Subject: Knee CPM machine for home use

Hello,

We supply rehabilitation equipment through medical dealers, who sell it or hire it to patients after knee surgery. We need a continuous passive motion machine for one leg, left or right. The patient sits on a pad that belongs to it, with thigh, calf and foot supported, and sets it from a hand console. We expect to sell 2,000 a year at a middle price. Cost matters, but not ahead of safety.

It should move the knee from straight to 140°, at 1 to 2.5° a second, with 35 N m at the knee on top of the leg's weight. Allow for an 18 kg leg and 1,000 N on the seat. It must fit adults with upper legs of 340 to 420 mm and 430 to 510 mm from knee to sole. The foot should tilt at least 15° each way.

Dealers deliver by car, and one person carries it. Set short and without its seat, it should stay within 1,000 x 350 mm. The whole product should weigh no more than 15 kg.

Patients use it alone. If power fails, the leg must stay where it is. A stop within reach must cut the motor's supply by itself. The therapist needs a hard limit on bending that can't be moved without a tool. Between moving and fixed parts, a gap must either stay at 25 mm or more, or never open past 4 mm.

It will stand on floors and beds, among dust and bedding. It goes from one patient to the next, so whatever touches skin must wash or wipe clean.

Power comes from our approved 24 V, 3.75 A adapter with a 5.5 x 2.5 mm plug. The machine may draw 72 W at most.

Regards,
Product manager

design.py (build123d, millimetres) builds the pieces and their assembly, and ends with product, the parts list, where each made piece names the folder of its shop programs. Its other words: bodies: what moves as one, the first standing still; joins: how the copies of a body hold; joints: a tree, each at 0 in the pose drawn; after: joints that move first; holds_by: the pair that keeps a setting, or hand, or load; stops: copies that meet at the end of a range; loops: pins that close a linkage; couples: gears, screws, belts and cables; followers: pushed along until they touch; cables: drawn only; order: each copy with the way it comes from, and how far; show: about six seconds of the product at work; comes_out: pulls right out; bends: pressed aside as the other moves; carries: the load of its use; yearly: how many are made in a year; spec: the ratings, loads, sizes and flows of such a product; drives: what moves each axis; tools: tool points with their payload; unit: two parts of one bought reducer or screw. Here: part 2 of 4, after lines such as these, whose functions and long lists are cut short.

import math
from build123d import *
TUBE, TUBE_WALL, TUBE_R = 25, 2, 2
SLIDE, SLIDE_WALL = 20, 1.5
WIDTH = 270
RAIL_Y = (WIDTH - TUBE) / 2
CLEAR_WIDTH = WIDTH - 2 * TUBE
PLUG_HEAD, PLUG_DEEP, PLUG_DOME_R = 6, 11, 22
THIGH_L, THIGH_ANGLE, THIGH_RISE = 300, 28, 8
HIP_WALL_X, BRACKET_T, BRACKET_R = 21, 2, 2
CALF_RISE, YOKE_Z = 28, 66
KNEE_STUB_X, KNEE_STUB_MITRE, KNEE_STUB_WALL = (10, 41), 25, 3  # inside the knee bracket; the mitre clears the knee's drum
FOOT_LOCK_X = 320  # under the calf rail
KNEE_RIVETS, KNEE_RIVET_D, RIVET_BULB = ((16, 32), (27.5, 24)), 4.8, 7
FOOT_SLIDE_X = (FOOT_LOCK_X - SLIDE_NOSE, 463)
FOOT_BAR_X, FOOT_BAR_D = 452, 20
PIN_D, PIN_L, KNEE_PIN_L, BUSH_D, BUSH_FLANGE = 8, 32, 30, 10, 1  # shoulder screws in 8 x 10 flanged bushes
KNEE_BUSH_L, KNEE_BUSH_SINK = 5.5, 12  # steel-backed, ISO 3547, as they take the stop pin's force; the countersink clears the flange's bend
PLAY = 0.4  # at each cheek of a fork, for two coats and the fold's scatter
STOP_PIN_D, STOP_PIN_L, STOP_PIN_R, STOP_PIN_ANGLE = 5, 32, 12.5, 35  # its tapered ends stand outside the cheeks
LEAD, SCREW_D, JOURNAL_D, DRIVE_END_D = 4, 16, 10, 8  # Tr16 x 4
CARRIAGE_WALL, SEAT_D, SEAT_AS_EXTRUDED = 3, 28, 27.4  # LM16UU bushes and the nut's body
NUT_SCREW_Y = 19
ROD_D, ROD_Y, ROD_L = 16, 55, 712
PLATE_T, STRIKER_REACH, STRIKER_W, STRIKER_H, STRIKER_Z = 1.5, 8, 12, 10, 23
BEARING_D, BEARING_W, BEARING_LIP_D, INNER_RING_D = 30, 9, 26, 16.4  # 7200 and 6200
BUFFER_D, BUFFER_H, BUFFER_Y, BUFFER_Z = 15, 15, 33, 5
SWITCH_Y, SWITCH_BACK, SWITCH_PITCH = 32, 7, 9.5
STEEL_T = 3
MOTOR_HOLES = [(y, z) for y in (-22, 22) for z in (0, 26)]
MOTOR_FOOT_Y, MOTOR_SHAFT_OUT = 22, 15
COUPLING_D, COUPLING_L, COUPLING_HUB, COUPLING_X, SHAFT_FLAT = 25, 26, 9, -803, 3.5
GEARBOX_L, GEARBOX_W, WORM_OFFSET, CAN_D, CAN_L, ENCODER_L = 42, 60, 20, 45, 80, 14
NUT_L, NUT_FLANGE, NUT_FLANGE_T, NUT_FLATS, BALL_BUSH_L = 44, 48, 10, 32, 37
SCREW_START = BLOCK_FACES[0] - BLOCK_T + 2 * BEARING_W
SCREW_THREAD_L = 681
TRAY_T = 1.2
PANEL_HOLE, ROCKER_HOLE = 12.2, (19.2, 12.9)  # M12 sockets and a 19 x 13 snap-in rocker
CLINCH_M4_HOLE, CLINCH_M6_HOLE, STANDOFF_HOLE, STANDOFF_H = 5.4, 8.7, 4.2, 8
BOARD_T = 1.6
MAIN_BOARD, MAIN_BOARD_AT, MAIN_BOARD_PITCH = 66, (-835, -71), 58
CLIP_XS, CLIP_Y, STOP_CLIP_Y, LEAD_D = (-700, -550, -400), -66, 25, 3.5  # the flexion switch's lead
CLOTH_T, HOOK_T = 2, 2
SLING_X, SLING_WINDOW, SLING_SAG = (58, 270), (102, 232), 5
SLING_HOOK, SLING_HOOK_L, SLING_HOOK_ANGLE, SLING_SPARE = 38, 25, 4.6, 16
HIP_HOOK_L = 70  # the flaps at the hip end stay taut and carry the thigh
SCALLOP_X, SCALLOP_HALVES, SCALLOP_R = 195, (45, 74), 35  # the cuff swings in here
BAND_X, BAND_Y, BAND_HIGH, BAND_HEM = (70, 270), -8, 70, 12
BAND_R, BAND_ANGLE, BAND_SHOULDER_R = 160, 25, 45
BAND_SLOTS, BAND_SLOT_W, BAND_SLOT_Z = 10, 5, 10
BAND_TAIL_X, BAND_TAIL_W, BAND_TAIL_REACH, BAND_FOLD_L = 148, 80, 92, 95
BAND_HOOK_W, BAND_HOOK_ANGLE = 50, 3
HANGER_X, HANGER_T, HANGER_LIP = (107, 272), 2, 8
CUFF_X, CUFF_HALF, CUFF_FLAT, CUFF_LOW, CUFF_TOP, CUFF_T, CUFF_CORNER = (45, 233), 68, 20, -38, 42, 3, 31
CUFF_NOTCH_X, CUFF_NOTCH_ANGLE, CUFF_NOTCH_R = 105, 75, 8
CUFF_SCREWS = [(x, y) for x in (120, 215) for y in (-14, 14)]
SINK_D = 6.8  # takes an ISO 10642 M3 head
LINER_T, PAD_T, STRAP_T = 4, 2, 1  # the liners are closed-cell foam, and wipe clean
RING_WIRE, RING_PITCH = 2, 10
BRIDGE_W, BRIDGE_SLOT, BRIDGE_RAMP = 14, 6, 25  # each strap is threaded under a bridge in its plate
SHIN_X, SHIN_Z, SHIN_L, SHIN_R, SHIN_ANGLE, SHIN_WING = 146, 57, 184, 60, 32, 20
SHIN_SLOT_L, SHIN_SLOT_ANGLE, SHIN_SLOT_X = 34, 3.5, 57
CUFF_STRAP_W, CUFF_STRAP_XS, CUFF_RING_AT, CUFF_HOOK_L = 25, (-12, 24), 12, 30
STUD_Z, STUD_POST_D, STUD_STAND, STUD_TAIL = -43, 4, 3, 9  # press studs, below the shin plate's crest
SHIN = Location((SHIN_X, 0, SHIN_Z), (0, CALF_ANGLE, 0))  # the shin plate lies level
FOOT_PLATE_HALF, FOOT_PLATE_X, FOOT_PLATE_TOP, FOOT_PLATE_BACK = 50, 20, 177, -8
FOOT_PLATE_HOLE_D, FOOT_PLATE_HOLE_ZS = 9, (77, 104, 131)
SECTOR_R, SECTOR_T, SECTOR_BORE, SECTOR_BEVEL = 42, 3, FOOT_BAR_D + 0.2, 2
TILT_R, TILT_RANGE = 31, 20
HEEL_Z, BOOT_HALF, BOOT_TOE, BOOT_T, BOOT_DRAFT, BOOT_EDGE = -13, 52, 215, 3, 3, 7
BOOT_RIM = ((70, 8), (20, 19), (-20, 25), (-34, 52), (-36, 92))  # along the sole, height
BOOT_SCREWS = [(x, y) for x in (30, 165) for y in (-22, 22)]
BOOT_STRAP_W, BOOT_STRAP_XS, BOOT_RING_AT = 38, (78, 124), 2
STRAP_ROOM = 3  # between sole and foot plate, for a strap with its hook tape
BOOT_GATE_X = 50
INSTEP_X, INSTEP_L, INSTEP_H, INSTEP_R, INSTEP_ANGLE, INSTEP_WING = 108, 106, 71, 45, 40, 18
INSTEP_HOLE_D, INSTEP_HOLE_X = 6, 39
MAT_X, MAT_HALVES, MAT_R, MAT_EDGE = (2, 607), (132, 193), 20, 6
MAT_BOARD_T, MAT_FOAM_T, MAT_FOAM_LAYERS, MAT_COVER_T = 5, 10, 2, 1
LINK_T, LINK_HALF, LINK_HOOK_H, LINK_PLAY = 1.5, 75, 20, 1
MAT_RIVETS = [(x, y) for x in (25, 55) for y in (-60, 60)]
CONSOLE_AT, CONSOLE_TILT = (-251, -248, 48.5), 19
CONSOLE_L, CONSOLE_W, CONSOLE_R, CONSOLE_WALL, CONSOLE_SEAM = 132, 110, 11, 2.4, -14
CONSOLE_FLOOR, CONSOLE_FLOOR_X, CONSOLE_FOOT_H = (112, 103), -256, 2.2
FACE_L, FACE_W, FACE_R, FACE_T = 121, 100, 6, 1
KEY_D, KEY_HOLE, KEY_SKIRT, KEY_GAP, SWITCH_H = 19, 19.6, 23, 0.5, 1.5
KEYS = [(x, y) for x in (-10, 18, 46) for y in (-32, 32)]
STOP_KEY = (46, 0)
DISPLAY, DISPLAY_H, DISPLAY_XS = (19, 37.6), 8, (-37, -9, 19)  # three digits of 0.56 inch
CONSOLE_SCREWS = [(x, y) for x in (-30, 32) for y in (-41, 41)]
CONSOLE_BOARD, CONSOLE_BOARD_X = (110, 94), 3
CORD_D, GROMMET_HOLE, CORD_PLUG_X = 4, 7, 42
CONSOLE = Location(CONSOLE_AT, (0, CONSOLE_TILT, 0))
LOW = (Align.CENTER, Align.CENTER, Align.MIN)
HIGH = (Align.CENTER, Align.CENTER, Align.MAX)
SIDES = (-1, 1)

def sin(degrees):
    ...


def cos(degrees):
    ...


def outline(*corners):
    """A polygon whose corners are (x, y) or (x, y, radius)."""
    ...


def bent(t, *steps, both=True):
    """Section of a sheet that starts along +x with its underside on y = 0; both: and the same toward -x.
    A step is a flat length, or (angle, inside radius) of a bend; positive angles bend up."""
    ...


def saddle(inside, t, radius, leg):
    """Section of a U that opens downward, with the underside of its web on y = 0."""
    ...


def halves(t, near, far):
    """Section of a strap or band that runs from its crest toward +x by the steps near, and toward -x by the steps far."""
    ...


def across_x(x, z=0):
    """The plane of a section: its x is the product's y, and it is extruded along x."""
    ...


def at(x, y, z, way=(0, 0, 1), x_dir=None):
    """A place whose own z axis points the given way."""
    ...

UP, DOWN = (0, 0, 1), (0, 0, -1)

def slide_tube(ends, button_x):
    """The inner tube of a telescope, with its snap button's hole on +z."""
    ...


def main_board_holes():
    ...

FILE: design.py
def make_cuff_hanger():
    """A trough between the calf rails, welded under them. The cuff lies on its floor and against both its slopes."""
    r = 1.5 * HANGER_T
    flat = CUFF_FLAT + (CUFF_HALF - CUFF_FLAT - r) * (1 - cos(45)) / sin(45)
    rise = CALF_RISE - TUBE / 2 - CUFF_LOW
    turn_run, turn_rise = (2 * r + HANGER_T) * sin(45), (2 * r + HANGER_T) * (1 - cos(45))
    slope = (rise - turn_rise) / sin(45)
    flange = WIDTH / 2 - flat - turn_run - slope * cos(45) - r - HANGER_T
    section = bent(HANGER_T, flat, (45, r), slope, (-45, r), flange, (-90, r), HANGER_LIP)
    with BuildPart() as hanger:
        extrude(across_x(HANGER_X[0], CUFF_LOW - HANGER_T) * section, HANGER_X[1] - HANGER_X[0])
        with Locations(*[(x, y, CUFF_LOW) for x, y in CUFF_SCREWS]):
            Hole(3.4 / 2)
    return hanger.part


def make_foot_slide():
    with BuildPart() as slide:
        add(slide_tube(FOOT_SLIDE_X, FOOT_LOCK_X))
    return slide.part


FOOT_BAR_L = RAIL_Y - SLIDE / 2 - 0.5


def make_foot_bar():
    """Half of the cross bar: the two halves enter the foot plate from its sides."""
    with BuildPart() as bar:
        with BuildSketch():
            Circle(FOOT_BAR_D / 2)
            Circle(FOOT_BAR_D / 2 - TUBE_WALL, mode=Mode.SUBTRACT)
        extrude(amount=FOOT_BAR_L)
    return bar.part


def make_tilt_sector():
    with BuildPart() as sector:
        with BuildSketch():
            Circle(SECTOR_R)
            add(outline((-SECTOR_R, -SECTOR_R), (0, -SECTOR_R), (16, -8, 8), (16, 8, 8), (0, SECTOR_R), (-SECTOR_R, SECTOR_R)), mode=Mode.INTERSECT)
            Circle(SECTOR_BORE / 2, mode=Mode.SUBTRACT)
            with Locations((-TILT_R, 0)):
                Circle(CLINCH_M6_HOLE / 2, mode=Mode.SUBTRACT)
        extrude(amount=SECTOR_T)
        chamfer(sector.faces().sort_by(Axis.Z)[0].inner_wires().sort_by(SortBy.LENGTH)[-1].edges(), SECTOR_BEVEL)  # weld, dressed flush
    return sector.part


def make_foot_plate():
    """A channel behind the sole; its cheeks turn on the foot bars."""
    lobe = SECTOR_R - 1
    web = Plane((FOOT_PLATE_X - BRACKET_T, 0, -lobe), x_dir=(0, -1, 0), z_dir=UP)
    with BuildSketch(Plane.XZ) as side:
        Circle(lobe)
        add(outline((FOOT_PLATE_X + 1, -lobe), (FOOT_PLATE_X + 1, FOOT_PLATE_TOP), (FOOT_PLATE_BACK, FOOT_PLATE_TOP, 4), (FOOT_PLATE_BACK, 64, 10), (-27, 30), (0, -lobe)))
    with BuildPart() as plate:
        extrude(web * saddle(2 * (FOOT_PLATE_HALF - BRACKET_T), BRACKET_T, BRACKET_R, FOOT_PLATE_X + lobe), FOOT_PLATE_TOP + lobe)
        extrude(side.sketch, WIDTH, both=True, mode=Mode.INTERSECT)
        with BuildSketch(Plane.XZ):
            Circle(FOOT_BAR_D / 2 + 0.2)
            SlotArc(CenterArc((0, 0), TILT_R, 180 - TILT_RANGE, 2 * TILT_RANGE, mode=Mode.PRIVATE), 6.4)
            with Locations(*[(FOOT_PLATE_BACK + 10, z) for z in FOOT_PLATE_HOLE_ZS]):
                Circle(FOOT_PLATE_HOLE_D / 2)
        extrude(amount=WIDTH, both=True, mode=Mode.SUBTRACT)
        with Locations(*[at(FOOT_PLATE_X, y, HEEL_Z + x, (1, 0, 0)) for x, y in BOOT_SCREWS]):
            Hole(3.4 / 2, BRACKET_T)
    return plate.part


# ================================================================ Boot. The sole's back is z = 0, x runs from the heel's centre to the toes
def boot_body(inset, edge):
    """The boot's outside, set in by inset, before its rim is trimmed."""
    half, toe = BOOT_HALF - inset, BOOT_TOE - inset
    with BuildPart() as body:
        with BuildSketch(Plane.XY.offset(inset)) as sole:
            with BuildLine():
                ThreePointArc((0, half), (-half, 0), (0, -half))
                Line((0, -half), (toe - half / 2, -half))
                ThreePointArc((toe - half / 2, -half), (toe, 0), (toe - half / 2, half))
                Line((toe - half / 2, half), (0, half))
            make_face()
            fillet(sole.vertices().group_by(Axis.X)[-1], 30 - inset)
        extrude(amount=BOOT_RIM[-1][1] + 20, taper=-BOOT_DRAFT)
        fillet(body.faces().sort_by(Axis.Z)[0].edges(), edge)
    return body.part


def boot_trim(proud):
    """Side view of all that lies under the rim: low along the foot, rising to a tongue behind the heel."""
    low, high = BOOT_RIM[0][1] + proud, BOOT_RIM[-1][1] + proud
    rim = [(x + proud, z + proud, 25) for x, z in BOOT_RIM[:-1]]
    return outline((BOOT_TOE + 40, -30), (BOOT_TOE + 40, low), *rim, (BOOT_RIM[-1][0] + proud, high, 14), (-BOOT_HALF - 40, high), (-BOOT_HALF - 40, -30))


def make_boot_shell():
    with BuildPart() as shell:
        add(boot_body(0, BOOT_EDGE))
        add(boot_body(BOOT_T, BOOT_EDGE - BOOT_T), mode=Mode.SUBTRACT)
        extrude(Plane.XZ * boot_trim(0), WIDTH, both=True, mode=Mode.INTERSECT)
        with Locations(*BOOT_SCREWS):  # pads that leave room for the straps
            Cone(4, 5, STRAP_ROOM, align=HIGH)
        with Locations((BOOT_GATE_X, 0)):  # the gate's pad, cored out from inside
            Cone(5, 6, STRAP_ROOM, align=HIGH)
            Cone(3, 4, BOOT_T, align=LOW, mode=Mode.SUBTRACT)
        with Locations(*[(x, y, BOOT_T) for x, y in BOOT_SCREWS]):
            CounterSinkHole(3.4 / 2, SINK_D / 2, counter_sink_angle=90)
    return shell.part


def make_boot_liner():
    with BuildPart() as liner:
        add(boot_body(BOOT_T, BOOT_EDGE - BOOT_T))
        add(boot_body(BOOT_T + LINER_T, 2), mode=Mode.SUBTRACT)
        extrude(Plane.XZ * boot_trim(3), WIDTH, both=True, mode=Mode.INTERSECT)
    return liner.part


def arch(length, radius, angle, wing, t, sink):
    """A curved plate with two flat wings and round corners. radius is that of the face that lies on z = 0, sink above the plate."""
    with BuildPart() as plate:
        extrude(across_x(0, -sink - t) * bent(t, (-angle, radius - sink - t), wing), length / 2, both=True)
        fillet([edge for edge in plate.edges().filter_by(GeomType.LINE) if abs(edge.length - t) < 0.01 and abs(edge.center().Y) > radius * sin(angle) + wing / 3], wing - 2)
    return plate.part


def fan(length, radius, angle):
    """Cuts a slot square through a sheet that is arched about the x axis, angle to each side of its crest."""
    with BuildPart() as wedge:
        extrude(across_x(0) * outline((0, 0), *[(side * 2 * radius * sin(angle) / cos(angle), 2 * radius) for side in (1, -1)]), length / 2, both=True)
    return wedge.part


def bridge_slots(radius, strap_xs, strap_w):
    """Cuts a slot on each side of a plate's crest for each strap."""
    with BuildPart() as slots:
        with Locations(*[Location((x, 0, -radius), (side * math.degrees((BRIDGE_W + BRIDGE_SLOT) / 2 / radius), 0, 0)) for x in strap_xs for side in SIDES]):
            add(fan(strap_w + 2, radius, math.degrees(BRIDGE_SLOT / 2 / radius)))
    return slots.part


def bridge_window(radius, start, end):
    """Cuts the liner away under bridges and slots."""
    with BuildPart() as window:
        with Locations(((start + end) / 2, 0, -radius)):
            add(fan(end - start, radius, math.degrees((BRIDGE_W / 2 + BRIDGE_SLOT) / radius)))
    return window.part


def under_bridge(radius, angle):
    """How far a strap lies below its plate's crest, and its steps from under the bridge, up through a slot and over the plate as far as angle."""
    edge, land = math.degrees(BRIDGE_W / 2 / radius), math.degrees((BRIDGE_W / 2 + BRIDGE_SLOT + 1.5) / radius)
    sink, flat = radius - (radius - PAD_T) * cos(edge) + STRAP_T, (radius - PAD_T) * sin(edge)
    run = radius * sin(land) - flat - 3 * STRAP_T * sin(BRIDGE_RAMP) - STRAP_T * sin(land)
    rise = sink - radius * (1 - cos(land)) - 2 * STRAP_T * (1 - cos(BRIDGE_RAMP)) - STRAP_T * (cos(land) - cos(BRIDGE_RAMP))
    ramp, lead_on = (run * sin(land) + rise * cos(land)) / sin(BRIDGE_RAMP + land), (run * sin(BRIDGE_RAMP) - rise * cos(BRIDGE_RAMP)) / sin(BRIDGE_RAMP + land)
    return sink, (flat, (BRIDGE_RAMP, STRAP_T), ramp, (-BRIDGE_RAMP - land, STRAP_T), lead_on, (land - angle, radius))


INSTEP_STRAP_XS = [x - INSTEP_X for x in BOOT_STRAP_XS]


def make_instep_plate():
    with BuildPart() as plate:
        add(arch(INSTEP_L, INSTEP_R, INSTEP_ANGLE, INSTEP_WING, PAD_T, 0))
        add(bridge_slots(INSTEP_R, INSTEP_STRAP_XS, BOOT_STRAP_W), mode=Mode.SUBTRACT)
        with Locations((INSTEP_HOLE_X, 0, 0)):
            Hole(INSTEP_HOLE_D / 2)
    return plate.part


def make_instep_liner():
    with BuildPart() as liner:
        add(arch(INSTEP_L + 2, INSTEP_R, INSTEP_ANGLE, INSTEP_WING, LINER_T, PAD_T))
        add(bridge_window(INSTEP_R, INSTEP_STRAP_XS[0] - BOOT_STRAP_W / 2, INSTEP_STRAP_XS[1] + BOOT_STRAP_W / 2), mode=Mode.SUBTRACT)
    return liner.part


# A strap's free end folds back round one bar of a ring; the loop round the other bar is sewn shut.
FOLD_R, LOOP_ANGLE, SEAM_GAP = RING_WIRE / 2, 30, 0.1
LOOP_LINK = (RING_WIRE - SEAM_GAP - (RING_WIRE + STRAP_T) * (1 - cos(LOOP_ANGLE))) / sin(LOOP_ANGLE)
LOOP_RUN = (RING_WIRE + STRAP_T) * sin(LOOP_ANGLE) + LOOP_LINK * cos(LOOP_ANGLE)
SEWN_LOOP = ((180 + LOOP_ANGLE, FOLD_R), LOOP_LINK, (-LOOP_ANGLE, FOLD_R))

BOOT_STRAP_HALF, BOOT_KNEE_R, BOOT_TIP = BOOT_HALF + 0.5, 20, 12
BOOT_SLOPE = (BOOT_STRAP_HALF - INSTEP_R * sin(INSTEP_ANGLE) - BOOT_KNEE_R * (1 - sin(INSTEP_ANGLE))) / cos(INSTEP_ANGLE)


def make_boot_strap():
    """Goes from its ring under the sole, through the instep plate, whose crest is z = 0, through the ring and back. It lets out 70, and pulls out for washing."""
    turn, lift = 90 - INSTEP_ANGLE, STRAP_T + HOOK_T
    side = INSTEP_H - INSTEP_R * (1 - cos(INSTEP_ANGLE)) - BOOT_SLOPE * sin(INSTEP_ANGLE) - BOOT_KNEE_R * cos(INSTEP_ANGLE) - BOOT_EDGE
    to_ring = BOOT_SLOPE - BOOT_RING_AT - RING_PITCH
    (sink, crest), knee, corner = under_bridge(INSTEP_R, INSTEP_ANGLE), (-turn, BOOT_KNEE_R), (-90, BOOT_EDGE)
    free_end = (*crest, BOOT_RING_AT, (180, FOLD_R), BOOT_RING_AT, (2 * INSTEP_ANGLE, INSTEP_R + lift), BOOT_SLOPE, (turn, BOOT_KNEE_R + lift), BOOT_TIP)
    sewn_end = (*crest, BOOT_SLOPE, knee, side, corner, 2 * (BOOT_STRAP_HALF - BOOT_EDGE), corner, side, knee, to_ring,
                *SEWN_LOOP, to_ring - LOOP_RUN, (turn, BOOT_KNEE_R + STRAP_T + SEAM_GAP), side)
    with BuildPart() as strap:
        extrude(across_x(0, -sink) * halves(STRAP_T, free_end, sewn_end), BOOT_STRAP_W / 2, both=True)
    return strap.part


# ================================================================ Calf cuff
STRAP_TURN_R, STRAP_HALF = 2, CUFF_HALF + STUD_STAND
STRAP_SLOPE = (STRAP_HALF - SHIN_R * sin(SHIN_ANGLE) - STRAP_TURN_R * (1 - sin(SHIN_ANGLE))) / cos(SHIN_ANGLE)
STRAP_TURN = (SHIN_ANGLE - 90, STRAP_TURN_R)
STRAP_DROP = -SHIN_R * (1 - cos(SHIN_ANGLE)) - STRAP_SLOPE * sin(SHIN_ANGLE) - STRAP_TURN_R * cos(SHIN_ANGLE) - STUD_Z + STUD_TAIL


def strap_height(y):
    """Height of a cuff strap's underside at y, from the shin plate's crest."""
    return -SHIN_R * (1 - cos(SHIN_ANGLE)) - (y - SHIN_R * sin(SHIN_ANGLE)) * sin(SHIN_ANGLE) / cos(SHIN_ANGLE)


def trough(inset, t, proud):
    """One layer of the cuff, with a slot in each wall for both straps."""
    radius = CUFF_HALF - CUFF_FLAT - inset - t
    wall = CUFF_TOP + proud - (CUFF_LOW + CUFF_HALF - CUFF_FLAT)
    slot_low, slot_high = strap_height(CUFF_HALF - inset) - 0.4, strap_height(CUFF_HALF - inset - t) + 3
    with BuildPart() as layer:
        extrude(across_x(CUFF_X[0] - proud, CUFF_LOW + inset) * bent(t, CUFF_FLAT, (90, radius), wall), CUFF_X[1] - CUFF_X[0] + 2 * proud)
        fillet(layer.edges().filter_by(Axis.Y).group_by(Axis.Z)[-1], CUFF_CORNER + proud)
        with BuildSketch(Plane(SHIN * Plane.XZ.location)):
            with Locations((sum(CUFF_STRAP_XS) / 2, (slot_low + slot_high) / 2)):
                RectangleRounded(CUFF_STRAP_XS[1] - CUFF_STRAP_XS[0] + CUFF_STRAP_W + 8, slot_high - slot_low, 2)
        extrude(amount=WIDTH, both=True, mode=Mode.SUBTRACT)
    return layer.part


def make_cuff_shell():
    """Its floor is cut back at the knee end, so that only the liner's soft lip comes near the back of the thigh."""
    radius = CUFF_HALF - CUFF_FLAT
    half = [(CUFF_FLAT + reach * sin(CUFF_NOTCH_ANGLE), CUFF_LOW + radius - reach * cos(CUFF_NOTCH_ANGLE)) for reach in (0, 2 * radius)] + [(CUFF_HALF, 2 * CUFF_LOW)]
    with BuildPart() as shell:
        add(trough(0, CUFF_T, 0))
        extrude(across_x(CUFF_NOTCH_X) * outline(*half, *[(-y, z) for y, z in half[::-1]]), CUFF_NOTCH_X, dir=(-1, 0, 0), mode=Mode.SUBTRACT)
        fillet([edge for edge in shell.edges(Select.LAST).filter_by(GeomType.LINE) if abs(edge.length - CUFF_T) < 0.01 and abs(edge.center().Y) > radius], CUFF_NOTCH_R)
        with Locations(*[(x, y, CUFF_LOW + CUFF_T) for x, y in CUFF_SCREWS]):
            CounterSinkHole(3.4 / 2, SINK_D / 2, CUFF_T, counter_sink_angle=90)
        with Locations(*[SHIN * at(x, CUFF_HALF, STUD_Z, (0, 1, 0)) for x in CUFF_STRAP_XS]):
            Hole(STUD_POST_D / 2)
    return shell.part


def make_cuff_liner():
    with BuildPart() as liner:
        add(trough(CUFF_T, LINER_T, 3))
    return liner.part


def make_shin_plate():
    with BuildPart() as plate:
        add(arch(SHIN_L, SHIN_R, SHIN_ANGLE, SHIN_WING, PAD_T, 0))
        with Locations(*[(side * SHIN_SLOT_X, 0, -SHIN_R) for side in SIDES]):
            add(fan(SHIN_SLOT_L, SHIN_R, SHIN_SLOT_ANGLE), mode=Mode.SUBTRACT)
        add(bridge_slots(SHIN_R, CUFF_STRAP_XS, CUFF_STRAP_W), mode=Mode.SUBTRACT)
    return plate.part


def make_shin_liner():
    """Its windows lie under vents and bridges, and spare the shin bone's edge."""
    reach = SHIN_SLOT_X + SHIN_SLOT_L / 2
    with BuildPart() as liner:
        add(arch(SHIN_L + 2, SHIN_R, SHIN_ANGLE, SHIN_WING, LINER_T, PAD_T))
        for ends in ((-reach, CUFF_STRAP_XS[0] + CUFF_STRAP_W / 2), (CUFF_STRAP_XS[1] - CUFF_STRAP_W / 2, reach)):
            add(bridge_window(SHIN_R, *ends), mode=Mode.SUBTRACT)
    return liner.part


def make_cuff_strap():
    """Comes from a press stud through the cuff's far slot, goes through the shin plate, whose crest is z = 0, through its ring and back. It lets out 80."""
    sink, crest = under_bridge(SHIN_R, SHIN_ANGLE)
    free_end = (*crest, CUFF_RING_AT, (180, FOLD_R), CUFF_RING_AT, (2 * SHIN_ANGLE, SHIN_R + STRAP_T + HOOK_T), CUFF_HOOK_L)
    with BuildPart() as strap:
        extrude(across_x(0, -sink) * halves(STRAP_T, free_end, (*crest, STRAP_SLOPE, STRAP_TURN, STRAP_DROP)), CUFF_STRAP_W / 2, both=True)
        with Locations(at(0, -STRAP_HALF, STUD_Z, (0, 1, 0))):
            Hole(STUD_POST_D / 2, STRAP_T)
    return strap.part


def make_cuff_tab():
    """Comes from a press stud through the cuff's near slot, and holds a strap's ring."""
    to_ring = STRAP_SLOPE - CUFF_RING_AT - RING_PITCH
    start = Plane((0, STRAP_HALF, STUD_Z - STUD_TAIL), x_dir=UP, z_dir=(-1, 0, 0))
    with BuildPart() as tab:
        extrude(start * bent(STRAP_T, STRAP_DROP, STRAP_TURN, to_ring, *SEWN_LOOP, to_ring - LOOP_RUN, both=False), CUFF_STRAP_W / 2, both=True)
        with Locations(at(0, STRAP_HALF, STUD_Z, (0, 1, 0))):
            Hole(STUD_POST_D / 2, STRAP_T)
    return tab.part


# ================================================================ Thigh sling and band. The rails' tops are z = 0
SLING_EDGE, CLOTH_LINK = CLEAR_WIDTH / 2 - 2, 3
SLING_R = SLING_EDGE / sin(SLING_SAG) / 1.1
SLING_LIP_R, SLING_UNDER_R = SLING_R / 10 - CLOTH_T, SLING_R + CLOTH_T
SLING_LOW = -(SLING_UNDER_R + SLING_LIP_R) * (1 - cos(SLING_SAG)) - CLOTH_LINK * sin(SLING_SAG)
HIP_HOOK_ARC = math.degrees(HIP_HOOK_L / SLING_UNDER_R)


def make_thigh_sling():
    """A trough with a flap round each rail at both ends. The flaps close under it on hook tape, so that it comes off for washing.
    With the spare of the flaps at the knee end let out, it runs down to the level of the cuff's floor; the cuff's shell then clears it by 33 at 120 degrees, and 16 at 140."""
    run = (SLING_UNDER_R + SLING_LIP_R) * sin(SLING_SAG) + CLOTH_LINK * cos(SLING_SAG)
    side, reach, tilt = TUBE - 2 * TUBE_R, TUBE_R + CLOTH_T, SLING_HOOK_ANGLE
    turn_y = CLEAR_WIDTH / 2 - reach
    turn_z = SLING_LOW + SLING_UNDER_R - (SLING_UNDER_R + HOOK_T + reach - turn_y * sin(tilt)) / cos(tilt)
    lead_on = (turn_y - (SLING_UNDER_R + HOOK_T + reach) * sin(tilt)) / cos(tilt)
    trough_steps = ((SLING_SAG, SLING_R), CLOTH_LINK, (-SLING_SAG, SLING_LIP_R), WIDTH / 2 - TUBE_R - run, (-90, TUBE_R))
    flap_steps = (side, (-90, TUBE_R), side, (-90, TUBE_R), turn_z + TUBE - TUBE_R, (90 + tilt, TUBE_R))
    hip_flap = (*flap_steps, lead_on, (-HIP_HOOK_ARC - math.degrees(SLING_SPARE / SLING_UNDER_R), SLING_UNDER_R + HOOK_T))
    knee_flap = (*flap_steps, lead_on + SLING_HOOK_L / 2 + SLING_SPARE)
    stations = (SLING_X[0], *SLING_WINDOW, SLING_X[1])
    half = [(SCALLOP_X, SCALLOP_HALVES[0], SCALLOP_R), (SLING_X[1], SCALLOP_HALVES[1])]
    with BuildPart() as scallop:
        extrude(outline(*[(x, -y, *rest) for x, y, *rest in half], *half[::-1]), TUBE, both=True)
        extrude(across_x(0, SLING_LOW - 1) * bent(CLOTH_T + 2, (SLING_SAG, SLING_R - 1)), THIGH_L, mode=Mode.INTERSECT)
    with BuildPart() as sling:
        for start, end, edge_steps in zip(stations, stations[1:], (hip_flap, (CLOTH_LINK,), knee_flap)):
            extrude(across_x(start, SLING_LOW) * bent(CLOTH_T, *trough_steps, *edge_steps), end - start)
        add(scallop.part, mode=Mode.SUBTRACT)
    return sling.part


BAND_HALF = BAND_R * sin(BAND_ANGLE) + CLOTH_LINK * cos(BAND_ANGLE) + BAND_SHOULDER_R * (1 - sin(BAND_ANGLE))
BAND_TAIL_R = SLING_UNDER_R + HOOK_T
BAND_HOOK_ARC = math.degrees(BAND_HOOK_W / SLING_UNDER_R)


def make_thigh_band():
    """Arches over the thigh. Its near hem is sewn to the sling. Its tail goes round the far rail and closes on hook tape under the sling, which it pulls in shear.
    It lets out 235, for a thigh of 190; what is spare lies on a second tape, and is folded back on a third."""
    r, rise_angle = CLOTH_T, 60
    shoulder_z = BAND_HIGH - BAND_R * (1 - cos(BAND_ANGLE)) - CLOTH_LINK * sin(BAND_ANGLE) - BAND_SHOULDER_R * cos(BAND_ANGLE)
    seam_z = SLING_LOW + SLING_UNDER_R - math.sqrt(SLING_R**2 - (BAND_Y + BAND_HALF - r)**2)
    top = ((-BAND_ANGLE, BAND_R), CLOTH_LINK, (BAND_ANGLE - 90, BAND_SHOULDER_R))
    near = (*top, shoulder_z - seam_z - r - CLOTH_T, (-90, r), BAND_HEM)
    far = (*top, shoulder_z - 2 * CLOTH_T - r, (90, r), WIDTH / 2 + BAND_Y - BAND_HALF - r - 2 * CLOTH_T)
    land, reach, fold = BAND_HOOK_ANGLE + BAND_HOOK_ARC / 2, math.degrees(BAND_TAIL_REACH / BAND_TAIL_R), math.degrees(BAND_FOLD_L / BAND_TAIL_R)
    run = CLEAR_WIDTH / 2 + TUBE_R - BAND_TAIL_R * sin(land) - r * sin(rise_angle) - (r + CLOTH_T) * (sin(rise_angle) + sin(land))
    lift = TUBE + SLING_LOW + SLING_UNDER_R - BAND_TAIL_R * cos(land) - r * (1 - cos(rise_angle)) - (r + CLOTH_T) * (cos(land) - cos(rise_angle))
    rise, lead_on = (run * sin(land) + lift * cos(land)) / sin(rise_angle + land), (run * sin(rise_angle) - lift * cos(rise_angle)) / sin(rise_angle + land)
    link = (2 * r - HOOK_T - (2 * r + CLOTH_T) * (1 - cos(LOOP_ANGLE))) / sin(LOOP_ANGLE)
    loop = ((2 * r + CLOTH_T) * sin(LOOP_ANGLE) + link * cos(LOOP_ANGLE) + CLOTH_LINK, (180 + LOOP_ANGLE, r), link, (-LOOP_ANGLE, r), CLOTH_LINK)
    tail = ((-90, TUBE_R + CLOTH_T), TUBE - 2 * TUBE_R, (-90, r), TUBE - r, (-rise_angle, r), rise, (rise_angle + land, r), lead_on,
            (-land - reach, BAND_TAIL_R), *loop, (fold, BAND_TAIL_R + CLOTH_T + HOOK_T))
    pitch = (BAND_X[1] - BAND_X[0] + BAND_SLOT_W) / (BAND_SLOTS + 1)
    with BuildPart() as band:
        extrude(across_x(BAND_X[0], BAND_HIGH) * Pos(BAND_Y, 0) * halves(CLOTH_T, near, far), BAND_X[1] - BAND_X[0])
        edge = Plane((BAND_TAIL_X, TUBE_R - WIDTH / 2, CLOTH_T), x_dir=(0, -1, 0), z_dir=(-1, 0, 0))
        extrude(edge * bent(CLOTH_T, *tail, both=False), BAND_TAIL_W / 2, both=True)
        with Locations((sum(BAND_X) / 2, 0, BAND_SLOT_Z)), GridLocations(pitch, 0, BAND_SLOTS, 1):
            Box(BAND_SLOT_W, WIDTH, BAND_HIGH, align=LOW, mode=Mode.SUBTRACT)
        with Locations(*[Location((sum(BAND_X) / 2, BAND_Y, BAND_HIGH - BAND_R), (side * BAND_ANGLE, 0, 0)) * Pos(0, -side * CLOTH_LINK / 2, BAND_R) for side in SIDES]):
            Box(BAND_X[1] - BAND_X[0], CLOTH_LINK, CLOTH_T, align=LOW)  # a web across the slots at each shoulder keeps the strips apart
    return band.part

# ================================================================ Seat mat. The board's underside is z = 0
def mat_outline(inset):
    near, far = MAT_X[0] + inset, MAT_X[1] - inset
    splay = (MAT_HALVES[1] - MAT_HALVES[0]) / (MAT_X[1] - MAT_X[0])
    half = lambda x: MAT_HALVES[0] + (x - MAT_X[0]) * splay - inset * math.hypot(1, splay)
    return outline(*[(x, side * half(x), MAT_R - inset) for x, side in ((near, -1), (far, -1), (far, 1), (near, 1))])


def make_mat_board():
    with BuildPart() as board:
        extrude(mat_outline(MAT_COVER_T), MAT_BOARD_T)
        with Locations(*[(x, y, MAT_BOARD_T) for x, y in MAT_RIVETS]):
            Hole(4.2 / 2)
    return board.part


def make_mat_foam():
    with BuildPart() as foam:
        extrude(mat_outline(MAT_COVER_T), MAT_FOAM_T)
    return foam.part


def mat_body(inset):
    with BuildPart() as body:
        extrude(mat_outline(inset), MAT_BOARD_T + MAT_FOAM_LAYERS * MAT_FOAM_T + MAT_COVER_T - inset)
        fillet(body.faces().sort_by(Axis.Z)[-1].edges(), MAT_EDGE - inset)
    return body.part


def make_mat_cover():
    with BuildPart() as cover:
        add(mat_body(0))
        add(mat_body(MAT_COVER_T), mode=Mode.SUBTRACT)
    return cover.part


def make_mat_link():
    """A hook that the hip cross tube is set down into, so that the sitter's weight keeps the machine from creeping; the machine lifts out of it."""
    end = MAT_RIVETS[-1][0] + 12
    section = bent(LINK_T, end + TUBE + LINK_PLAY - LINK_T, (90, LINK_T), LINK_HOOK_H - LINK_T, both=False)
    with BuildPart() as link:
        extrude(Plane((end, 0, -LINK_T), x_dir=(-1, 0, 0), z_dir=(0, 1, 0)) * section, LINK_HALF, both=True)
        fillet(link.edges().filter_by(Axis.Z).group_by(Axis.X)[-1] + link.edges().filter_by(Axis.X).group_by(Axis.Z)[-1], 8)
        with Locations(*MAT_RIVETS):
            Hole(4.2 / 2)
    return link.part


# ================================================================ Console
CONSOLE_ROOF = FACE_T + 2
CONSOLE_BOARD_Z = -DISPLAY_H - BOARD_T
LIP_W, LIP_H, ROOT_R = 1.1, 1.5, 0.6


def console_rim(inset):
    with BuildSketch(Plane.XY.offset(CONSOLE_SEAM)) as rim:
        RectangleRounded(CONSOLE_L - 2 * inset, CONSOLE_W - 2 * inset, CONSOLE_R - inset)
    return rim.sketch


def console_openings():
    with BuildSketch() as openings:
        with Locations(*KEYS, STOP_KEY):
            Circle(KEY_HOLE / 2)
        with Locations(*[(x, 0) for x in DISPLAY_XS]):
            RectangleRounded(DISPLAY[0] + 0.8, DISPLAY[1] + 0.8, 0.8)
    return openings.sketch


def cord_hole():
    with BuildPart() as hole:
        with Locations(at(CONSOLE_L / 2 - CONSOLE_WALL / 2, 0, CONSOLE_SEAM, (1, 0, 0))):
            Cylinder(GROMMET_HOLE / 2, 3 * CONSOLE_WALL)
    return hole.part


def console_top_room():
    with BuildPart() as room:
        extrude(console_rim(CONSOLE_WALL), -CONSOLE_SEAM - CONSOLE_ROOF, taper=2)
        fillet(room.faces().sort_by(Axis.Z)[-1].edges(), ROOT_R)
        extrude(console_rim(CONSOLE_WALL - LIP_W - 0.1), LIP_H + 0.2)  # rebate for the base's lip
    return room.part


def make_console_top():
    with BuildPart() as top:
        extrude(console_rim(0), -CONSOLE_SEAM, taper=2)
        fillet(top.faces().sort_by(Axis.Z)[-1].edges(), 3.8)
        add(console_top_room(), mode=Mode.SUBTRACT)
        with BuildSketch():
            RectangleRounded(FACE_L + 0.4, FACE_W + 0.4, FACE_R + 0.2)
        extrude(amount=-FACE_T, mode=Mode.SUBTRACT)
        extrude(console_openings(), -CONSOLE_ROOF, mode=Mode.SUBTRACT)
        with Locations(*[(x, y, -DISPLAY_H) for x, y in CONSOLE_SCREWS]):
            Cone(2.5, 2.7, DISPLAY_H - CONSOLE_ROOF, align=LOW)
        fillet(top.edges(Select.LAST).filter_by(GeomType.CIRCLE).filter_by(lambda edge: abs(edge.radius - 2.7) < 0.01), ROOT_R)
        with Locations(*[(x, y, -DISPLAY_H) for x, y in CONSOLE_SCREWS]):
            Cylinder(1.75 / 2, 5.8, align=LOW, mode=Mode.SUBTRACT)
        add(cord_hole(), mode=Mode.SUBTRACT)
    return top.part


def console_wedge(inset, edge=0):
    """From the tilted rim down to the level floor, whose edge may be rounded."""
    floor = Plane(CONSOLE.inverse() * Pos(CONSOLE_FLOOR_X, CONSOLE_AT[1], CONSOLE_FOOT_H + inset))
    with BuildPart() as wedge:
        with BuildSketch(floor) as sole:
            RectangleRounded(CONSOLE_FLOOR[0] - 2 * inset, CONSOLE_FLOOR[1] - 2 * inset, CONSOLE_R - inset)
        loft([console_rim(inset).face(), sole.sketch.face()], ruled=True)
        if edge:
            fillet(wedge.faces().sort_by_distance(floor.origin)[0].edges(), edge)
    return wedge.part


BASE_EDGE = 2.5
WELL_TOP, WELL_FLOOR, WELL_D, WELL_WALL, WELL_DEEP = CONSOLE_BOARD_Z, 2.8, 5, 1.6, 60


def console_wells(wall):
    """The four screw wells; with a wall, their outsides."""
    with BuildPart() as wells:
        with Locations(*[(x, y, WELL_TOP - (0 if wall else WELL_FLOOR)) for x, y in CONSOLE_SCREWS]):
            Cone(WELL_D / 2 + wall + WELL_DEEP * sin(1), WELL_D / 2 + wall, WELL_DEEP, align=HIGH)
    return wells.part


def make_console_base():
    with BuildPart() as wells:
        add(console_wedge(CONSOLE_WALL / 2))
        extrude(console_rim(CONSOLE_WALL), -CONSOLE_SEAM)
        add(console_wells(WELL_WALL), mode=Mode.INTERSECT)
    with BuildPart() as base:
        add(console_wedge(0, BASE_EDGE))
        add(console_wedge(CONSOLE_WALL, ROOT_R), mode=Mode.SUBTRACT)
        extrude(console_rim(CONSOLE_WALL - LIP_W) - console_rim(CONSOLE_WALL), LIP_H)
        add(wells.part)
        add(console_wells(0), mode=Mode.SUBTRACT)
        with Locations(*[(x, y, WELL_TOP) for x, y in CONSOLE_SCREWS]):
            Hole(2.5 / 2, WELL_FLOOR)
        add(cord_hole(), mode=Mode.SUBTRACT)
        with Locations((CONSOLE_L / 2, 0, CONSOLE_SEAM)):
            Box(4 * CONSOLE_WALL, GROMMET_HOLE + 1, LIP_H, align=LOW, mode=Mode.SUBTRACT)
    return base.part


def make_console_face():
    with BuildPart() as face:
        with BuildSketch():
            RectangleRounded(FACE_L, FACE_W, FACE_R)
        extrude(amount=-FACE_T)
        extrude(console_openings(), -FACE_T, mode=Mode.SUBTRACT)
    return face.part


def make_key():
    """A silicone key that stands on the board, z = 0; its skirt gives, and its stem presses the switch."""
    shoulder, top, skirt = DISPLAY_H - CONSOLE_ROOF, DISPLAY_H + 1, KEY_SKIRT / 2
    section = outline((0, SWITCH_H + KEY_GAP), (1.5, SWITCH_H + KEY_GAP), (2.5, top - 2.5), (KEY_D / 2 - 1.5, top - 2.5, 0.5), (KEY_D / 2 - 1.2, shoulder - 1), (skirt - 1.3, shoulder - 1, 0.5),
                      (skirt - 1.2, 0), (skirt, 0), (skirt - 0.1, shoulder, 0.5), (KEY_D / 2, shoulder), (KEY_D / 2 - 0.1, top, 0.8), (0, top))
    with BuildPart() as key:
        revolve(Plane.XZ * section, Axis.Z)
    return key.part


def make_console_board():
    with BuildPart() as board:
        with BuildSketch():
            with Locations((CONSOLE_BOARD_X, 0)):
                RectangleRounded(*CONSOLE_BOARD, 4)
            with Locations(*CONSOLE_SCREWS):
                Circle(2.7 / 2, mode=Mode.SUBTRACT)
        extrude(amount=BOARD_T)
    return board.part


def make_main_board():
    with BuildPart() as board:
        with BuildSketch():
            RectangleRounded(MAIN_BOARD, MAIN_BOARD, 2)
            with Locations(*main_board_holes()):
                Circle(3.2 / 2, mode=Mode.SUBTRACT)
        extrude(amount=BOARD_T)
    return board.part


# ================================================================ Bought: fasteners
CAP_HEADS = {2: (3.8, 2, 1.5), 4: (7, 4, 3), 5: (8.5, 5, 4)}  # ISO 4762: diameter, height, key
BUTTON_HEADS = {3: (5.7, 1.65, 2), 4: (7.6, 2.2, 2.5), 5: (9.5, 2.75, 3)}  # ISO 7380
PAN_HEADS = {2.2: (4.2, 1.8), 3.5: (6.6, 2.9)}
WASHER_T, PIN_THREAD, PIN_NECK = 1.6, 11, 2.6


def hexagon(across_flats, z=0):
    with BuildSketch(Plane.XY.offset(z)) as sketch:
        RegularPolygon(across_flats / 2, 6, major_radius=False)
    return sketch.sketch


def make_ring(bore, outside, height):
    """A washer, a hollow shaft or a standoff."""
    with BuildPart() as ring:
        Cylinder(outside / 2, height, align=LOW)
        Cylinder(bore / 2, height, align=LOW, mode=Mode.SUBTRACT)
    return ring.part


def make_cap_screw(d, length):
    head, high, key = CAP_HEADS[d]
    with BuildPart() as screw:
        Cylinder(head / 2, high, align=LOW)
        Cylinder(d / 2, length, align=HIGH)
        extrude(hexagon(key, high), -0.6 * high, mode=Mode.SUBTRACT)
    return screw.part


def make_button_screw(d, length):
    head, high, key = BUTTON_HEADS[d]
    with BuildPart() as screw:
        Cylinder(head / 2, high, align=LOW)
        fillet(screw.edges().sort_by(Axis.Z)[-1], 0.8 * high)
        Cylinder(d / 2, length, align=HIGH)
        extrude(hexagon(key, high), -0.7 * high, mode=Mode.SUBTRACT)
    return screw.part


def make_countersunk_screw(length):
    """ISO 10642 M3."""
    with BuildPart() as screw:
        Cone(3 / 2, 6.72 / 2, 1.86, align=HIGH)
        Cylinder(3 / 2, length, align=HIGH)
        extrude(hexagon(2), -1.1, mode=Mode.SUBTRACT)
    return screw.part


def make_tapping_screw(d, length):
    head, high = PAN_HEADS[d]
    with BuildPart() as screw:
        revolve(Plane.XZ * outline((0, -length), (0.1 * d, -length), (d / 2, 0.8 * d - length), (d / 2, 0), (head / 2, 0), (head / 2, high, high / 2), (0, high)), Axis.Z)
        with Locations((0, 0, high)), PolarLocations(0, 2, angular_range=180):
            Box(head / 2, head / 8, high / 2, align=HIGH, mode=Mode.SUBTRACT)
    return screw.part


def make_set_screw(d, length):
    with BuildPart() as screw:
        Cylinder(d / 2, length, align=HIGH)
        chamfer(screw.edges().sort_by(Axis.Z)[0], 0.12 * d)
        extrude(hexagon(d / 2), -d / 2, mode=Mode.SUBTRACT)
    return screw.part


def make_nut(d, across_flats, hexagon_h, height):
    """With a collar for the nylon ring where it is higher than its hexagon."""
    with BuildPart() as nut:
        extrude(hexagon(across_flats), hexagon_h)
        Cylinder(0.47 * across_flats, height, align=LOW)
        Cylinder(d / 2, height, align=LOW, mode=Mode.SUBTRACT)
    return nut.part


def make_nut_cap():
    with BuildPart() as cap:
        Cylinder(14.5 / 2, PIN_THREAD - WASHER_T + 1.8, align=LOW)
        fillet(cap.edges().sort_by(Axis.Z)[-1], 2.5)
        extrude(hexagon(9.92), 5.4, mode=Mode.SUBTRACT)
        Cylinder(9.8 / 2, PIN_THREAD - WASHER_T + 0.8, align=LOW, mode=Mode.SUBTRACT)
    return cap.part


def make_clinch_nut(d, body, height, shank):
    with BuildPart() as nut:
        Cylinder(body / 2, height, align=LOW)
        Cylinder(shank / 2, 0.9, align=HIGH)
        Hole(d / 2)
    return nut.part


def make_rivet(d, grip):
    with BuildPart() as rivet:
        with BuildSketch(Plane.XZ):
            with BuildLine():
                rim, crown = 0.875 * d, 0.6 * d
                ball = (rim**2 + crown**2) / (2 * crown)
                RadiusArc((0, crown), (rim, 0), ball)
                Polyline((rim, 0), (d / 2, 0), (d / 2, -grip), (rim, -grip))
                RadiusArc((rim, -grip), (0, -grip - crown), ball)
                Line((0, -grip - crown), (0, crown))
            make_face()
        revolve(axis=Axis.Z)
    return rivet.part


RIVET_HEAD, RIVET_RIM, RIVET_CROWN, MANDREL_D, RIVET_GRIP = 10.1, 0.7, 2, 2.95, BRACKET_T + PLAY + KNEE_STUB_WALL


def make_blind_rivet():
    """4.8 x 10, as set in bracket and stub."""
    bore, head, body, back = MANDREL_D / 2, RIVET_HEAD / 2, KNEE_RIVET_D / 2, -RIVET_GRIP
    tail = (0.54 * KNEE_RIVET_D, back - KNEE_RIVET_D)
    with BuildPart() as rivet:
        with BuildSketch(Plane.XZ):
            with BuildLine():
                Polyline((head, RIVET_RIM), (head, 0), (body, 0), (body, back))
                Spline((body, back), (RIVET_BULB / 2, back - 0.4 * KNEE_RIVET_D), tail, tangents=((1, 0), (-0.2, -1)))
                Polyline(tail, (bore, tail[1]), (bore, RIVET_CROWN))
                ThreePointArc((bore, RIVET_CROWN), (0.32 * RIVET_HEAD, RIVET_RIM + 0.72 * (RIVET_CROWN - RIVET_RIM)), (head, RIVET_RIM))
            make_face()
        revolve(axis=Axis.Z)
    return rivet.part


def make_rivet_mandrel():
    """What stays in the rivet once it has broken off."""
    tail = -RIVET_GRIP - KNEE_RIVET_D
    with BuildPart() as mandrel:
        with Locations((0, 0, tail)):
            Cylinder(MANDREL_D / 2, 0.3 * RIVET_CROWN - tail, align=LOW)
            Cylinder(0.46 * KNEE_RIVET_D, 0.4 * KNEE_RIVET_D, align=HIGH)
        fillet(mandrel.edges().group_by(Axis.Z)[0], 0.25 * KNEE_RIVET_D)
    return mandrel.part


def make_pivot_pin(length):
    """ISO 7379, whose lengths go from 30 to 40: one of 32 is ordered to length. The shoulder's end is z = 0."""
    shoulder = (PIN_D - 0.04) / 2  # f9
    with BuildPart() as pin:
        revolve(Plane.XZ * outline((0, -PIN_THREAD), (2.4, -PIN_THREAD), (3, 0.6 - PIN_THREAD), (3, -PIN_NECK), (2.3, -PIN_NECK), (2.3, 0), (shoulder, 0), (shoulder, length),
                                   (6.5, length), (6.5, length + 5.5, 0.6), (0, length + 5.5)), Axis.Z)
        extrude(hexagon(4, length + 5.5), -3.3, mode=Mode.SUBTRACT)
    return pin.part


def make_spring_pin():
    """ISO 8752, as closed in its hole."""
    with BuildPart() as pin:
        Cylinder(STOP_PIN_D / 2, STOP_PIN_L)
        chamfer(pin.edges().filter_by(GeomType.CIRCLE), 0.4)
        Hole(STOP_PIN_D / 2 - 1)
        Box(STOP_PIN_D, 0.6, STOP_PIN_L, align=(Align.MIN, Align.CENTER, Align.CENTER), mode=Mode.SUBTRACT)
    return pin.part


def make_pivot_bush():
    with BuildPart() as bush:
        Cylinder(BUSH_D / 2, BRACKET_T, align=HIGH)
        Cylinder(15 / 2, BUSH_FLANGE, align=LOW)
        Hole(PIN_D / 2)
    return bush.part


def make_knee_bush():
    with BuildPart() as bush:
        Cylinder(BUSH_D / 2, KNEE_BUSH_L - BUSH_FLANGE, align=HIGH)
        chamfer(bush.edges().sort_by(Axis.Z)[0], 0.3)
        Cylinder(15 / 2, BUSH_FLANGE, align=LOW)
        Hole(PIN_D / 2)
        fillet(bush.edges().group_by(Axis.Z)[-1].sort_by(SortBy.RADIUS)[0], 0.9)
    return bush.part


def make_circlip():
    """DIN 471, 10 x 1."""
    with BuildPart() as ring:
        with BuildSketch():
            with Locations((0, 0.35)):
                Circle(6.25)
            with Locations((0, -5.5)):
                RectangleRounded(8.4, 4.4, 1)
                Rectangle(2.4, 6, mode=Mode.SUBTRACT)
            Circle(9.6 / 2, mode=Mode.SUBTRACT)
            with Locations(*[(side * 2.7, -6.1) for side in SIDES]):
                Circle(1.5 / 2, mode=Mode.SUBTRACT)
        extrude(amount=1)
    return ring.part


# ================================================================ Bought: drive
def make_gear_motor():
    """Its face is x = 0 and its shaft the x axis; the can and the encoder lie along y."""
    worm = at(-GEARBOX_L / 2 - 2, GEARBOX_W / 2, WORM_OFFSET, (0, 1, 0))
    with BuildPart() as motor:
        with BuildSketch(across_x(0, 4)):
            RectangleRounded(GEARBOX_W, GEARBOX_W + 2, 7)
        extrude(amount=-GEARBOX_L)
        with Locations(worm):
            Cylinder(CAN_D / 2, CAN_L, align=LOW)
            Cylinder(CAN_D / 2 - 4, CAN_L + ENCODER_L, align=LOW)
        with Locations(at(0, 0, 0, (1, 0, 0))):
            Cylinder(13.8 / 2, STEEL_T - 0.5, align=LOW)
            Cylinder(DRIVE_END_D / 2 + 0.03, 2 * 30, mode=Mode.SUBTRACT)
        with Locations(*[at(0, y, z, (1, 0, 0)) for y, z in MOTOR_HOLES]):
            Cylinder(4 / 2, 9, align=HIGH, mode=Mode.SUBTRACT)
    return motor.part


def make_motor_shaft():
    with BuildPart() as shaft:
        with Locations(at(MOTOR_SHAFT_OUT, 0, 0, (1, 0, 0))):
            Cylinder(DRIVE_END_D / 2, MOTOR_SHAFT_OUT + 29.9, align=HIGH)
        with Locations((MOTOR_SHAFT_OUT, 0, SHAFT_FLAT)):
            Box(2 * 11, DRIVE_END_D, 1, align=LOW, mode=Mode.SUBTRACT)
    return shaft.part


def coupling_sectors(count, angle, start):
    with BuildSketch() as sectors:
        with PolarLocations(0, count, start):
            Polygon((0, 0), *[(COUPLING_D * cos(angle / 2), side * COUPLING_D * sin(angle / 2)) for side in SIDES], align=None)
        Circle(COUPLING_D / 2, mode=Mode.INTERSECT)
        Circle(6, mode=Mode.SUBTRACT)
    return sectors.sketch


def make_coupling_hub():
    """Its jaws point along z from the coupling's middle, z = 0; its set screw lies on x."""
    with BuildPart() as hub:
        with Locations((0, 0, -COUPLING_L / 2)):
            add(make_ring(DRIVE_END_D, COUPLING_D, COUPLING_HUB))
        extrude(Plane.XY.offset(COUPLING_HUB - COUPLING_L / 2) * coupling_sectors(2, 56, 45), COUPLING_L - 2 * COUPLING_HUB - 0.5)
        with Locations(at(0, 0, (COUPLING_HUB - COUPLING_L) / 2, (1, 0, 0))):
            Cylinder(4 / 2, COUPLING_D, align=LOW, mode=Mode.SUBTRACT)
    return hub.part


def make_coupling_spider():
    with BuildPart() as spider:
        with BuildSketch():
            add(coupling_sectors(4, 34, 0))
            Circle(6)
            Circle(DRIVE_END_D / 2 + 0.5, mode=Mode.SUBTRACT)
        extrude(amount=COUPLING_L / 2 - COUPLING_HUB, both=True)
    return spider.part


LOCK_THREAD = (-2 * BEARING_W - 12, -2 * BEARING_W + 1)
DRIVE_END = COUPLING_X + 3 - SCREW_START


def make_lead_screw():
    """Tr16 x 4 with turned ends; the shoulder at the fixed bearings is x = 0."""
    groove, journal = SCREW_THREAD_L + BEARING_W, JOURNAL_D / 2
    steps = [(DRIVE_END, DRIVE_END_D / 2), (LOCK_THREAD[0], journal), (0, SCREW_D / 2), (SCREW_THREAD_L, journal), (groove, 9.6 / 2), (groove + 1.1, journal), (groove + 3, 0)]
    corners = [(DRIVE_END, 0)] + [corner for (x, r), (end, _) in zip(steps, steps[1:]) for corner in ((x, r), (end, r))] + [steps[-1]]
    with BuildPart() as screw:
        revolve(outline(*corners), Axis.X)
        with Locations((DRIVE_END, 0, SHAFT_FLAT)):
            Box(2 * 10, DRIVE_END_D, 1, align=LOW, mode=Mode.SUBTRACT)
    return screw.part


def make_lead_nut():
    """The flange's seat is x = 0."""
    with BuildPart() as nut:
        with BuildSketch(across_x(0)):
            Circle(NUT_FLANGE / 2)
            Rectangle(NUT_FLANGE, NUT_FLATS, mode=Mode.INTERSECT)
            with Locations(*[(side * NUT_SCREW_Y, 0) for side in SIDES]):
                Circle(5.5 / 2, mode=Mode.SUBTRACT)
        extrude(amount=NUT_FLANGE_T)
        with Locations(at(0, 0, 0, (1, 0, 0))):
            Cylinder(SEAT_D / 2 - 0.03, NUT_L - NUT_FLANGE_T, align=HIGH)
            Hole(SCREW_D / 2 + 0.05)
    return nut.part


def make_inner_ring():
    return make_ring(JOURNAL_D, INNER_RING_D, BEARING_W)


def make_outer_ring():
    """With its balls and shields."""
    with BuildPart() as ring:
        add(make_ring(INNER_RING_D + 0.1, BEARING_D, BEARING_W))
        with Locations((0, 0, 0), (0, 0, BEARING_W)):
            Cylinder(BEARING_LIP_D / 2 - 1, 0.6, mode=Mode.SUBTRACT)
    return ring.part


def make_ball_bush():
    """LM16UU."""
    with BuildPart() as bush:
        add(make_ring(ROD_D + 0.04, SEAT_D, BALL_BUSH_L))
        chamfer(bush.edges().filter_by(GeomType.CIRCLE).group_by(SortBy.RADIUS)[-1], 0.5)
    return bush.part


def make_buffer():
    with BuildPart() as buffer:
        Cylinder(BUFFER_D / 2, BUFFER_H, align=LOW)
        fillet(buffer.edges().sort_by(Axis.Z)[-1], 1)
        Cylinder(4 / 2, 10, align=HIGH)
    return buffer.part


# ================================================================ Bought: switches and sockets
SWITCH_T, LEVER_HINGE, LEVER_L, LEVER_LIFT, LEVER_W, TAG_XS, TAG_END = 6.4, (-8.6, 7.6), 16, 12.5, 3.6, (-8, 0.8, 8), -9.3


def make_end_switch():
    """A 20 x 10 microswitch that lies on its side; its lever is at +y."""
    with BuildPart() as case:
        with Locations((0, 2.2)):
            Box(19.8, 10.2, SWITCH_T, align=LOW)
        with Locations(*[(side * SWITCH_PITCH / 2, 0) for side in SIDES]):
            Hole(2.35 / 2)
        with Locations((*LEVER_HINGE, SWITCH_T / 2)):
            Cylinder(0.65, LEVER_W + 0.2, mode=Mode.SUBTRACT)
        with Locations(*[(x, TAG_END, SWITCH_T / 2) for x in TAG_XS]):
            Box(0.5, 7, 3.2, align=(Align.CENTER, Align.MIN, Align.CENTER))
    return case.part


def make_switch_lever():
    with BuildPart() as lever:
        with Locations(Location((*LEVER_HINGE, SWITCH_T / 2), (0, 0, LEVER_LIFT))):
            Cylinder(0.6, LEVER_W)
            Box(LEVER_L, 0.3, LEVER_W, align=(Align.MIN, Align.CENTER, Align.CENTER))
            with Locations((LEVER_L, 2)):
                Box(2, 4.3, LEVER_W)
            with Locations((LEVER_L, 3.4)):
                Cylinder(4.8 / 2, LEVER_W - 0.6)
    return lever.part


def make_striker_pad():
    """Firm enough to work the switch; it gives while the motor coasts, so that the lever isn't crushed."""
    with BuildPart() as pad:
        Box(STRIKER_REACH, STRIKER_W, STRIKER_H, align=(Align.MIN, Align.CENTER, Align.CENTER))
    return pad.part


ROCKER_TAGS, JACK_TAGS, SOCKET_CUPS = -17, -18.5, -10


def make_rocker_switch():
    """The panel's face is z = 0; a sprung barb at each end snaps in behind it."""
    with BuildPart() as switch:
        Box(21, 15, 2, align=LOW)
        Box(ROCKER_HOLE[0] - 0.2, ROCKER_HOLE[1] - 0.2, 11, align=HIGH)
        extrude(Plane.XZ * outline((-8.3, 2), (8.3, 2), (8.3, 5, 0.5), (0, 3.2, 8), (-8.3, 3, 0.5)), 5, both=True)
        for side in SIDES:
            edge = side * (ROCKER_HOLE[0] / 2 - 0.1)
            extrude(Plane.XZ * outline((edge, -TRAY_T), (edge + side * 0.5, -TRAY_T), (edge, -7)), 3, both=True)
            with Locations((side * 3.5, 0, ROCKER_TAGS)):
                Box(0.8, 4.8, 7, align=LOW)
    return switch.part


def make_power_jack():
    """5.5 x 2.5 with an M12 neck; the panel's face is z = 0."""
    with BuildPart() as jack:
        Cylinder(12 / 2, 14, align=HIGH)
        Cylinder(13.8 / 2, 2, align=LOW)
        with Locations((0, 0, -8)):
            add(make_ring(2.45, 6.3, 10), mode=Mode.SUBTRACT)
        with Locations((0, 0, JACK_TAGS), (0, -4, JACK_TAGS)):
            Box(2.2, 0.4, 5, align=LOW)
    return jack.part


def make_console_socket():
    """GX12-6; the panel's back is z = 0."""
    with BuildPart() as socket:
        revolve(Plane.XZ * outline((0, -6.5), (6, -6.5), (6, -2), (7.5, -2), (7.5, 0), (6, 0), (6, 9.5), (4.8, 9.5), (4.8, 1), (0, 1)), Axis.Z)
        with Locations((0, 0, SOCKET_CUPS)):
            Cylinder(0.45, 4, align=LOW)
            with PolarLocations(2.7, 5):
                Cylinder(0.45, 4, align=LOW)
    return socket.part


PLUG_END = 35


def make_console_plug():
    """GX12-6 with its ring screwed home, in the socket's coordinates."""
    with BuildPart() as plug:
        revolve(Plane.XZ * outline((0, 1), (4.65, 1), (4.65, 9.5), (6, 9.5), (6, 4.5), (7.5, 4.5), (7.5, 13, 0.5), (6.5, 13), (6.5, 24), (4.5, 27), (4.5, PLUG_END),
                                   (CORD_D / 2, PLUG_END), (CORD_D / 2, 20), (0, 20)), Axis.Z)
    return plug.part


def display_segments():
    """Three figures of seven bars, read with x pointing down."""
    with BuildSketch() as bars:
        with GridLocations(0, 12.6, 1, 3):
            with GridLocations(6.4, 0, 3, 1):
                SlotOverall(5.4, 1.2, rotation=90)
            with GridLocations(6.4, 6.6, 2, 2):
                SlotOverall(5.2, 1.2)
    return bars.sketch


def make_display():
    with BuildPart() as display:
        Box(*DISPLAY, DISPLAY_H, align=HIGH)
        extrude(display_segments(), -1, mode=Mode.SUBTRACT)
    return display.part


def make_display_segments():
    with BuildPart() as segments:
        extrude(display_segments(), -1)
    return segments.part


GROMMET_BACK = -CONSOLE_WALL - 2.1


def make_grommet():
    """The wall's outer face is z = 0."""
    bore, neck, back = CORD_D / 2, GROMMET_HOLE / 2, GROMMET_BACK + 1.5
    with BuildPart() as grommet:
        revolve(Plane.XZ * outline((bore, GROMMET_BACK), (5, GROMMET_BACK), (5, back), (neck, back), (neck, 0), (5, 0), (5, 1.5, 0.6), (neck, 1.5), (bore + 0.8, 9), (bore, 9)), Axis.Z)
    return grommet.part


TIE_W, TIE_T, TIE_HEAD = 2.5, 1, (5, 4.7, 3.6)


def make_cord_tie():
    """Bites into the cord, which is the y axis; its head bears on the grommet."""
    r = CORD_D / 2 - 0.15
    with BuildPart() as tie:
        with Locations((-r - TIE_T / 2, 0, -r - TIE_HEAD[2] / 2)):
            Box(*TIE_HEAD)
            fillet(tie.edges().filter_by(Axis.Z), TIE_HEAD[0] / 5)
            fillet(tie.faces().sort_by(Axis.Z)[0].edges(), TIE_T / 3)
            Box(2 * TIE_T, TIE_W + 0.6, TIE_HEAD[2], mode=Mode.SUBTRACT)
            Box(TIE_T, TIE_W, TIE_HEAD[2])  # the tail, cut flush
        with BuildSketch(Plane.XZ):
            for radius, mode in ((r + TIE_T, Mode.ADD), (r, Mode.SUBTRACT)):
                Circle(radius, mode=mode)
                Rectangle(radius, radius, align=(Align.MAX, Align.MAX), mode=mode)
        extrude(amount=TIE_W / 2, both=True)
    return tie.part


def make_cable_clip():
    """Self-adhesive; the lead runs along x."""
    with BuildPart() as clip:
        Box(14, 14, 1, align=LOW)
        with BuildSketch(across_x(0, 1 + LEAD_D / 2)):
            Circle(LEAD_D / 2 + 1)
            Circle(LEAD_D / 2, mode=Mode.SUBTRACT)
            Rectangle(LEAD_D - 1, LEAD_D, align=(Align.CENTER, Align.MIN), mode=Mode.SUBTRACT)
        extrude(amount=3, both=True)
    return clip.part


# ================================================================ Bought: fittings
def make_foot(d, height):
    with BuildPart() as foot:
        Cone(0.42 * d, d / 2, height, align=HIGH)
    return foot.part


def make_slide_plug():
    """The tube's end is z = 0."""
    bore = SLIDE - 2 * SLIDE_WALL + 0.08  # its ribs fold back as it is knocked in; they are drawn as one face
    with BuildPart() as plug:
        with BuildSketch():
            RectangleRounded(SLIDE, SLIDE, TUBE_R)
        extrude(amount=PLUG_HEAD)
        with Locations((0, 0, PLUG_HEAD - PLUG_DOME_R)):
            Sphere(PLUG_DOME_R, rotation=(90, 0, -90), mode=Mode.INTERSECT)
        with BuildSketch():
            RectangleRounded(bore, bore, 1)
            Rectangle(bore - 3, bore - 3, mode=Mode.SUBTRACT)
        extrude(amount=-PLUG_DEEP)
    return plug.part


LEAF_T, LEAF_L, BUTTON_STAND = 0.6, 35, 5.5
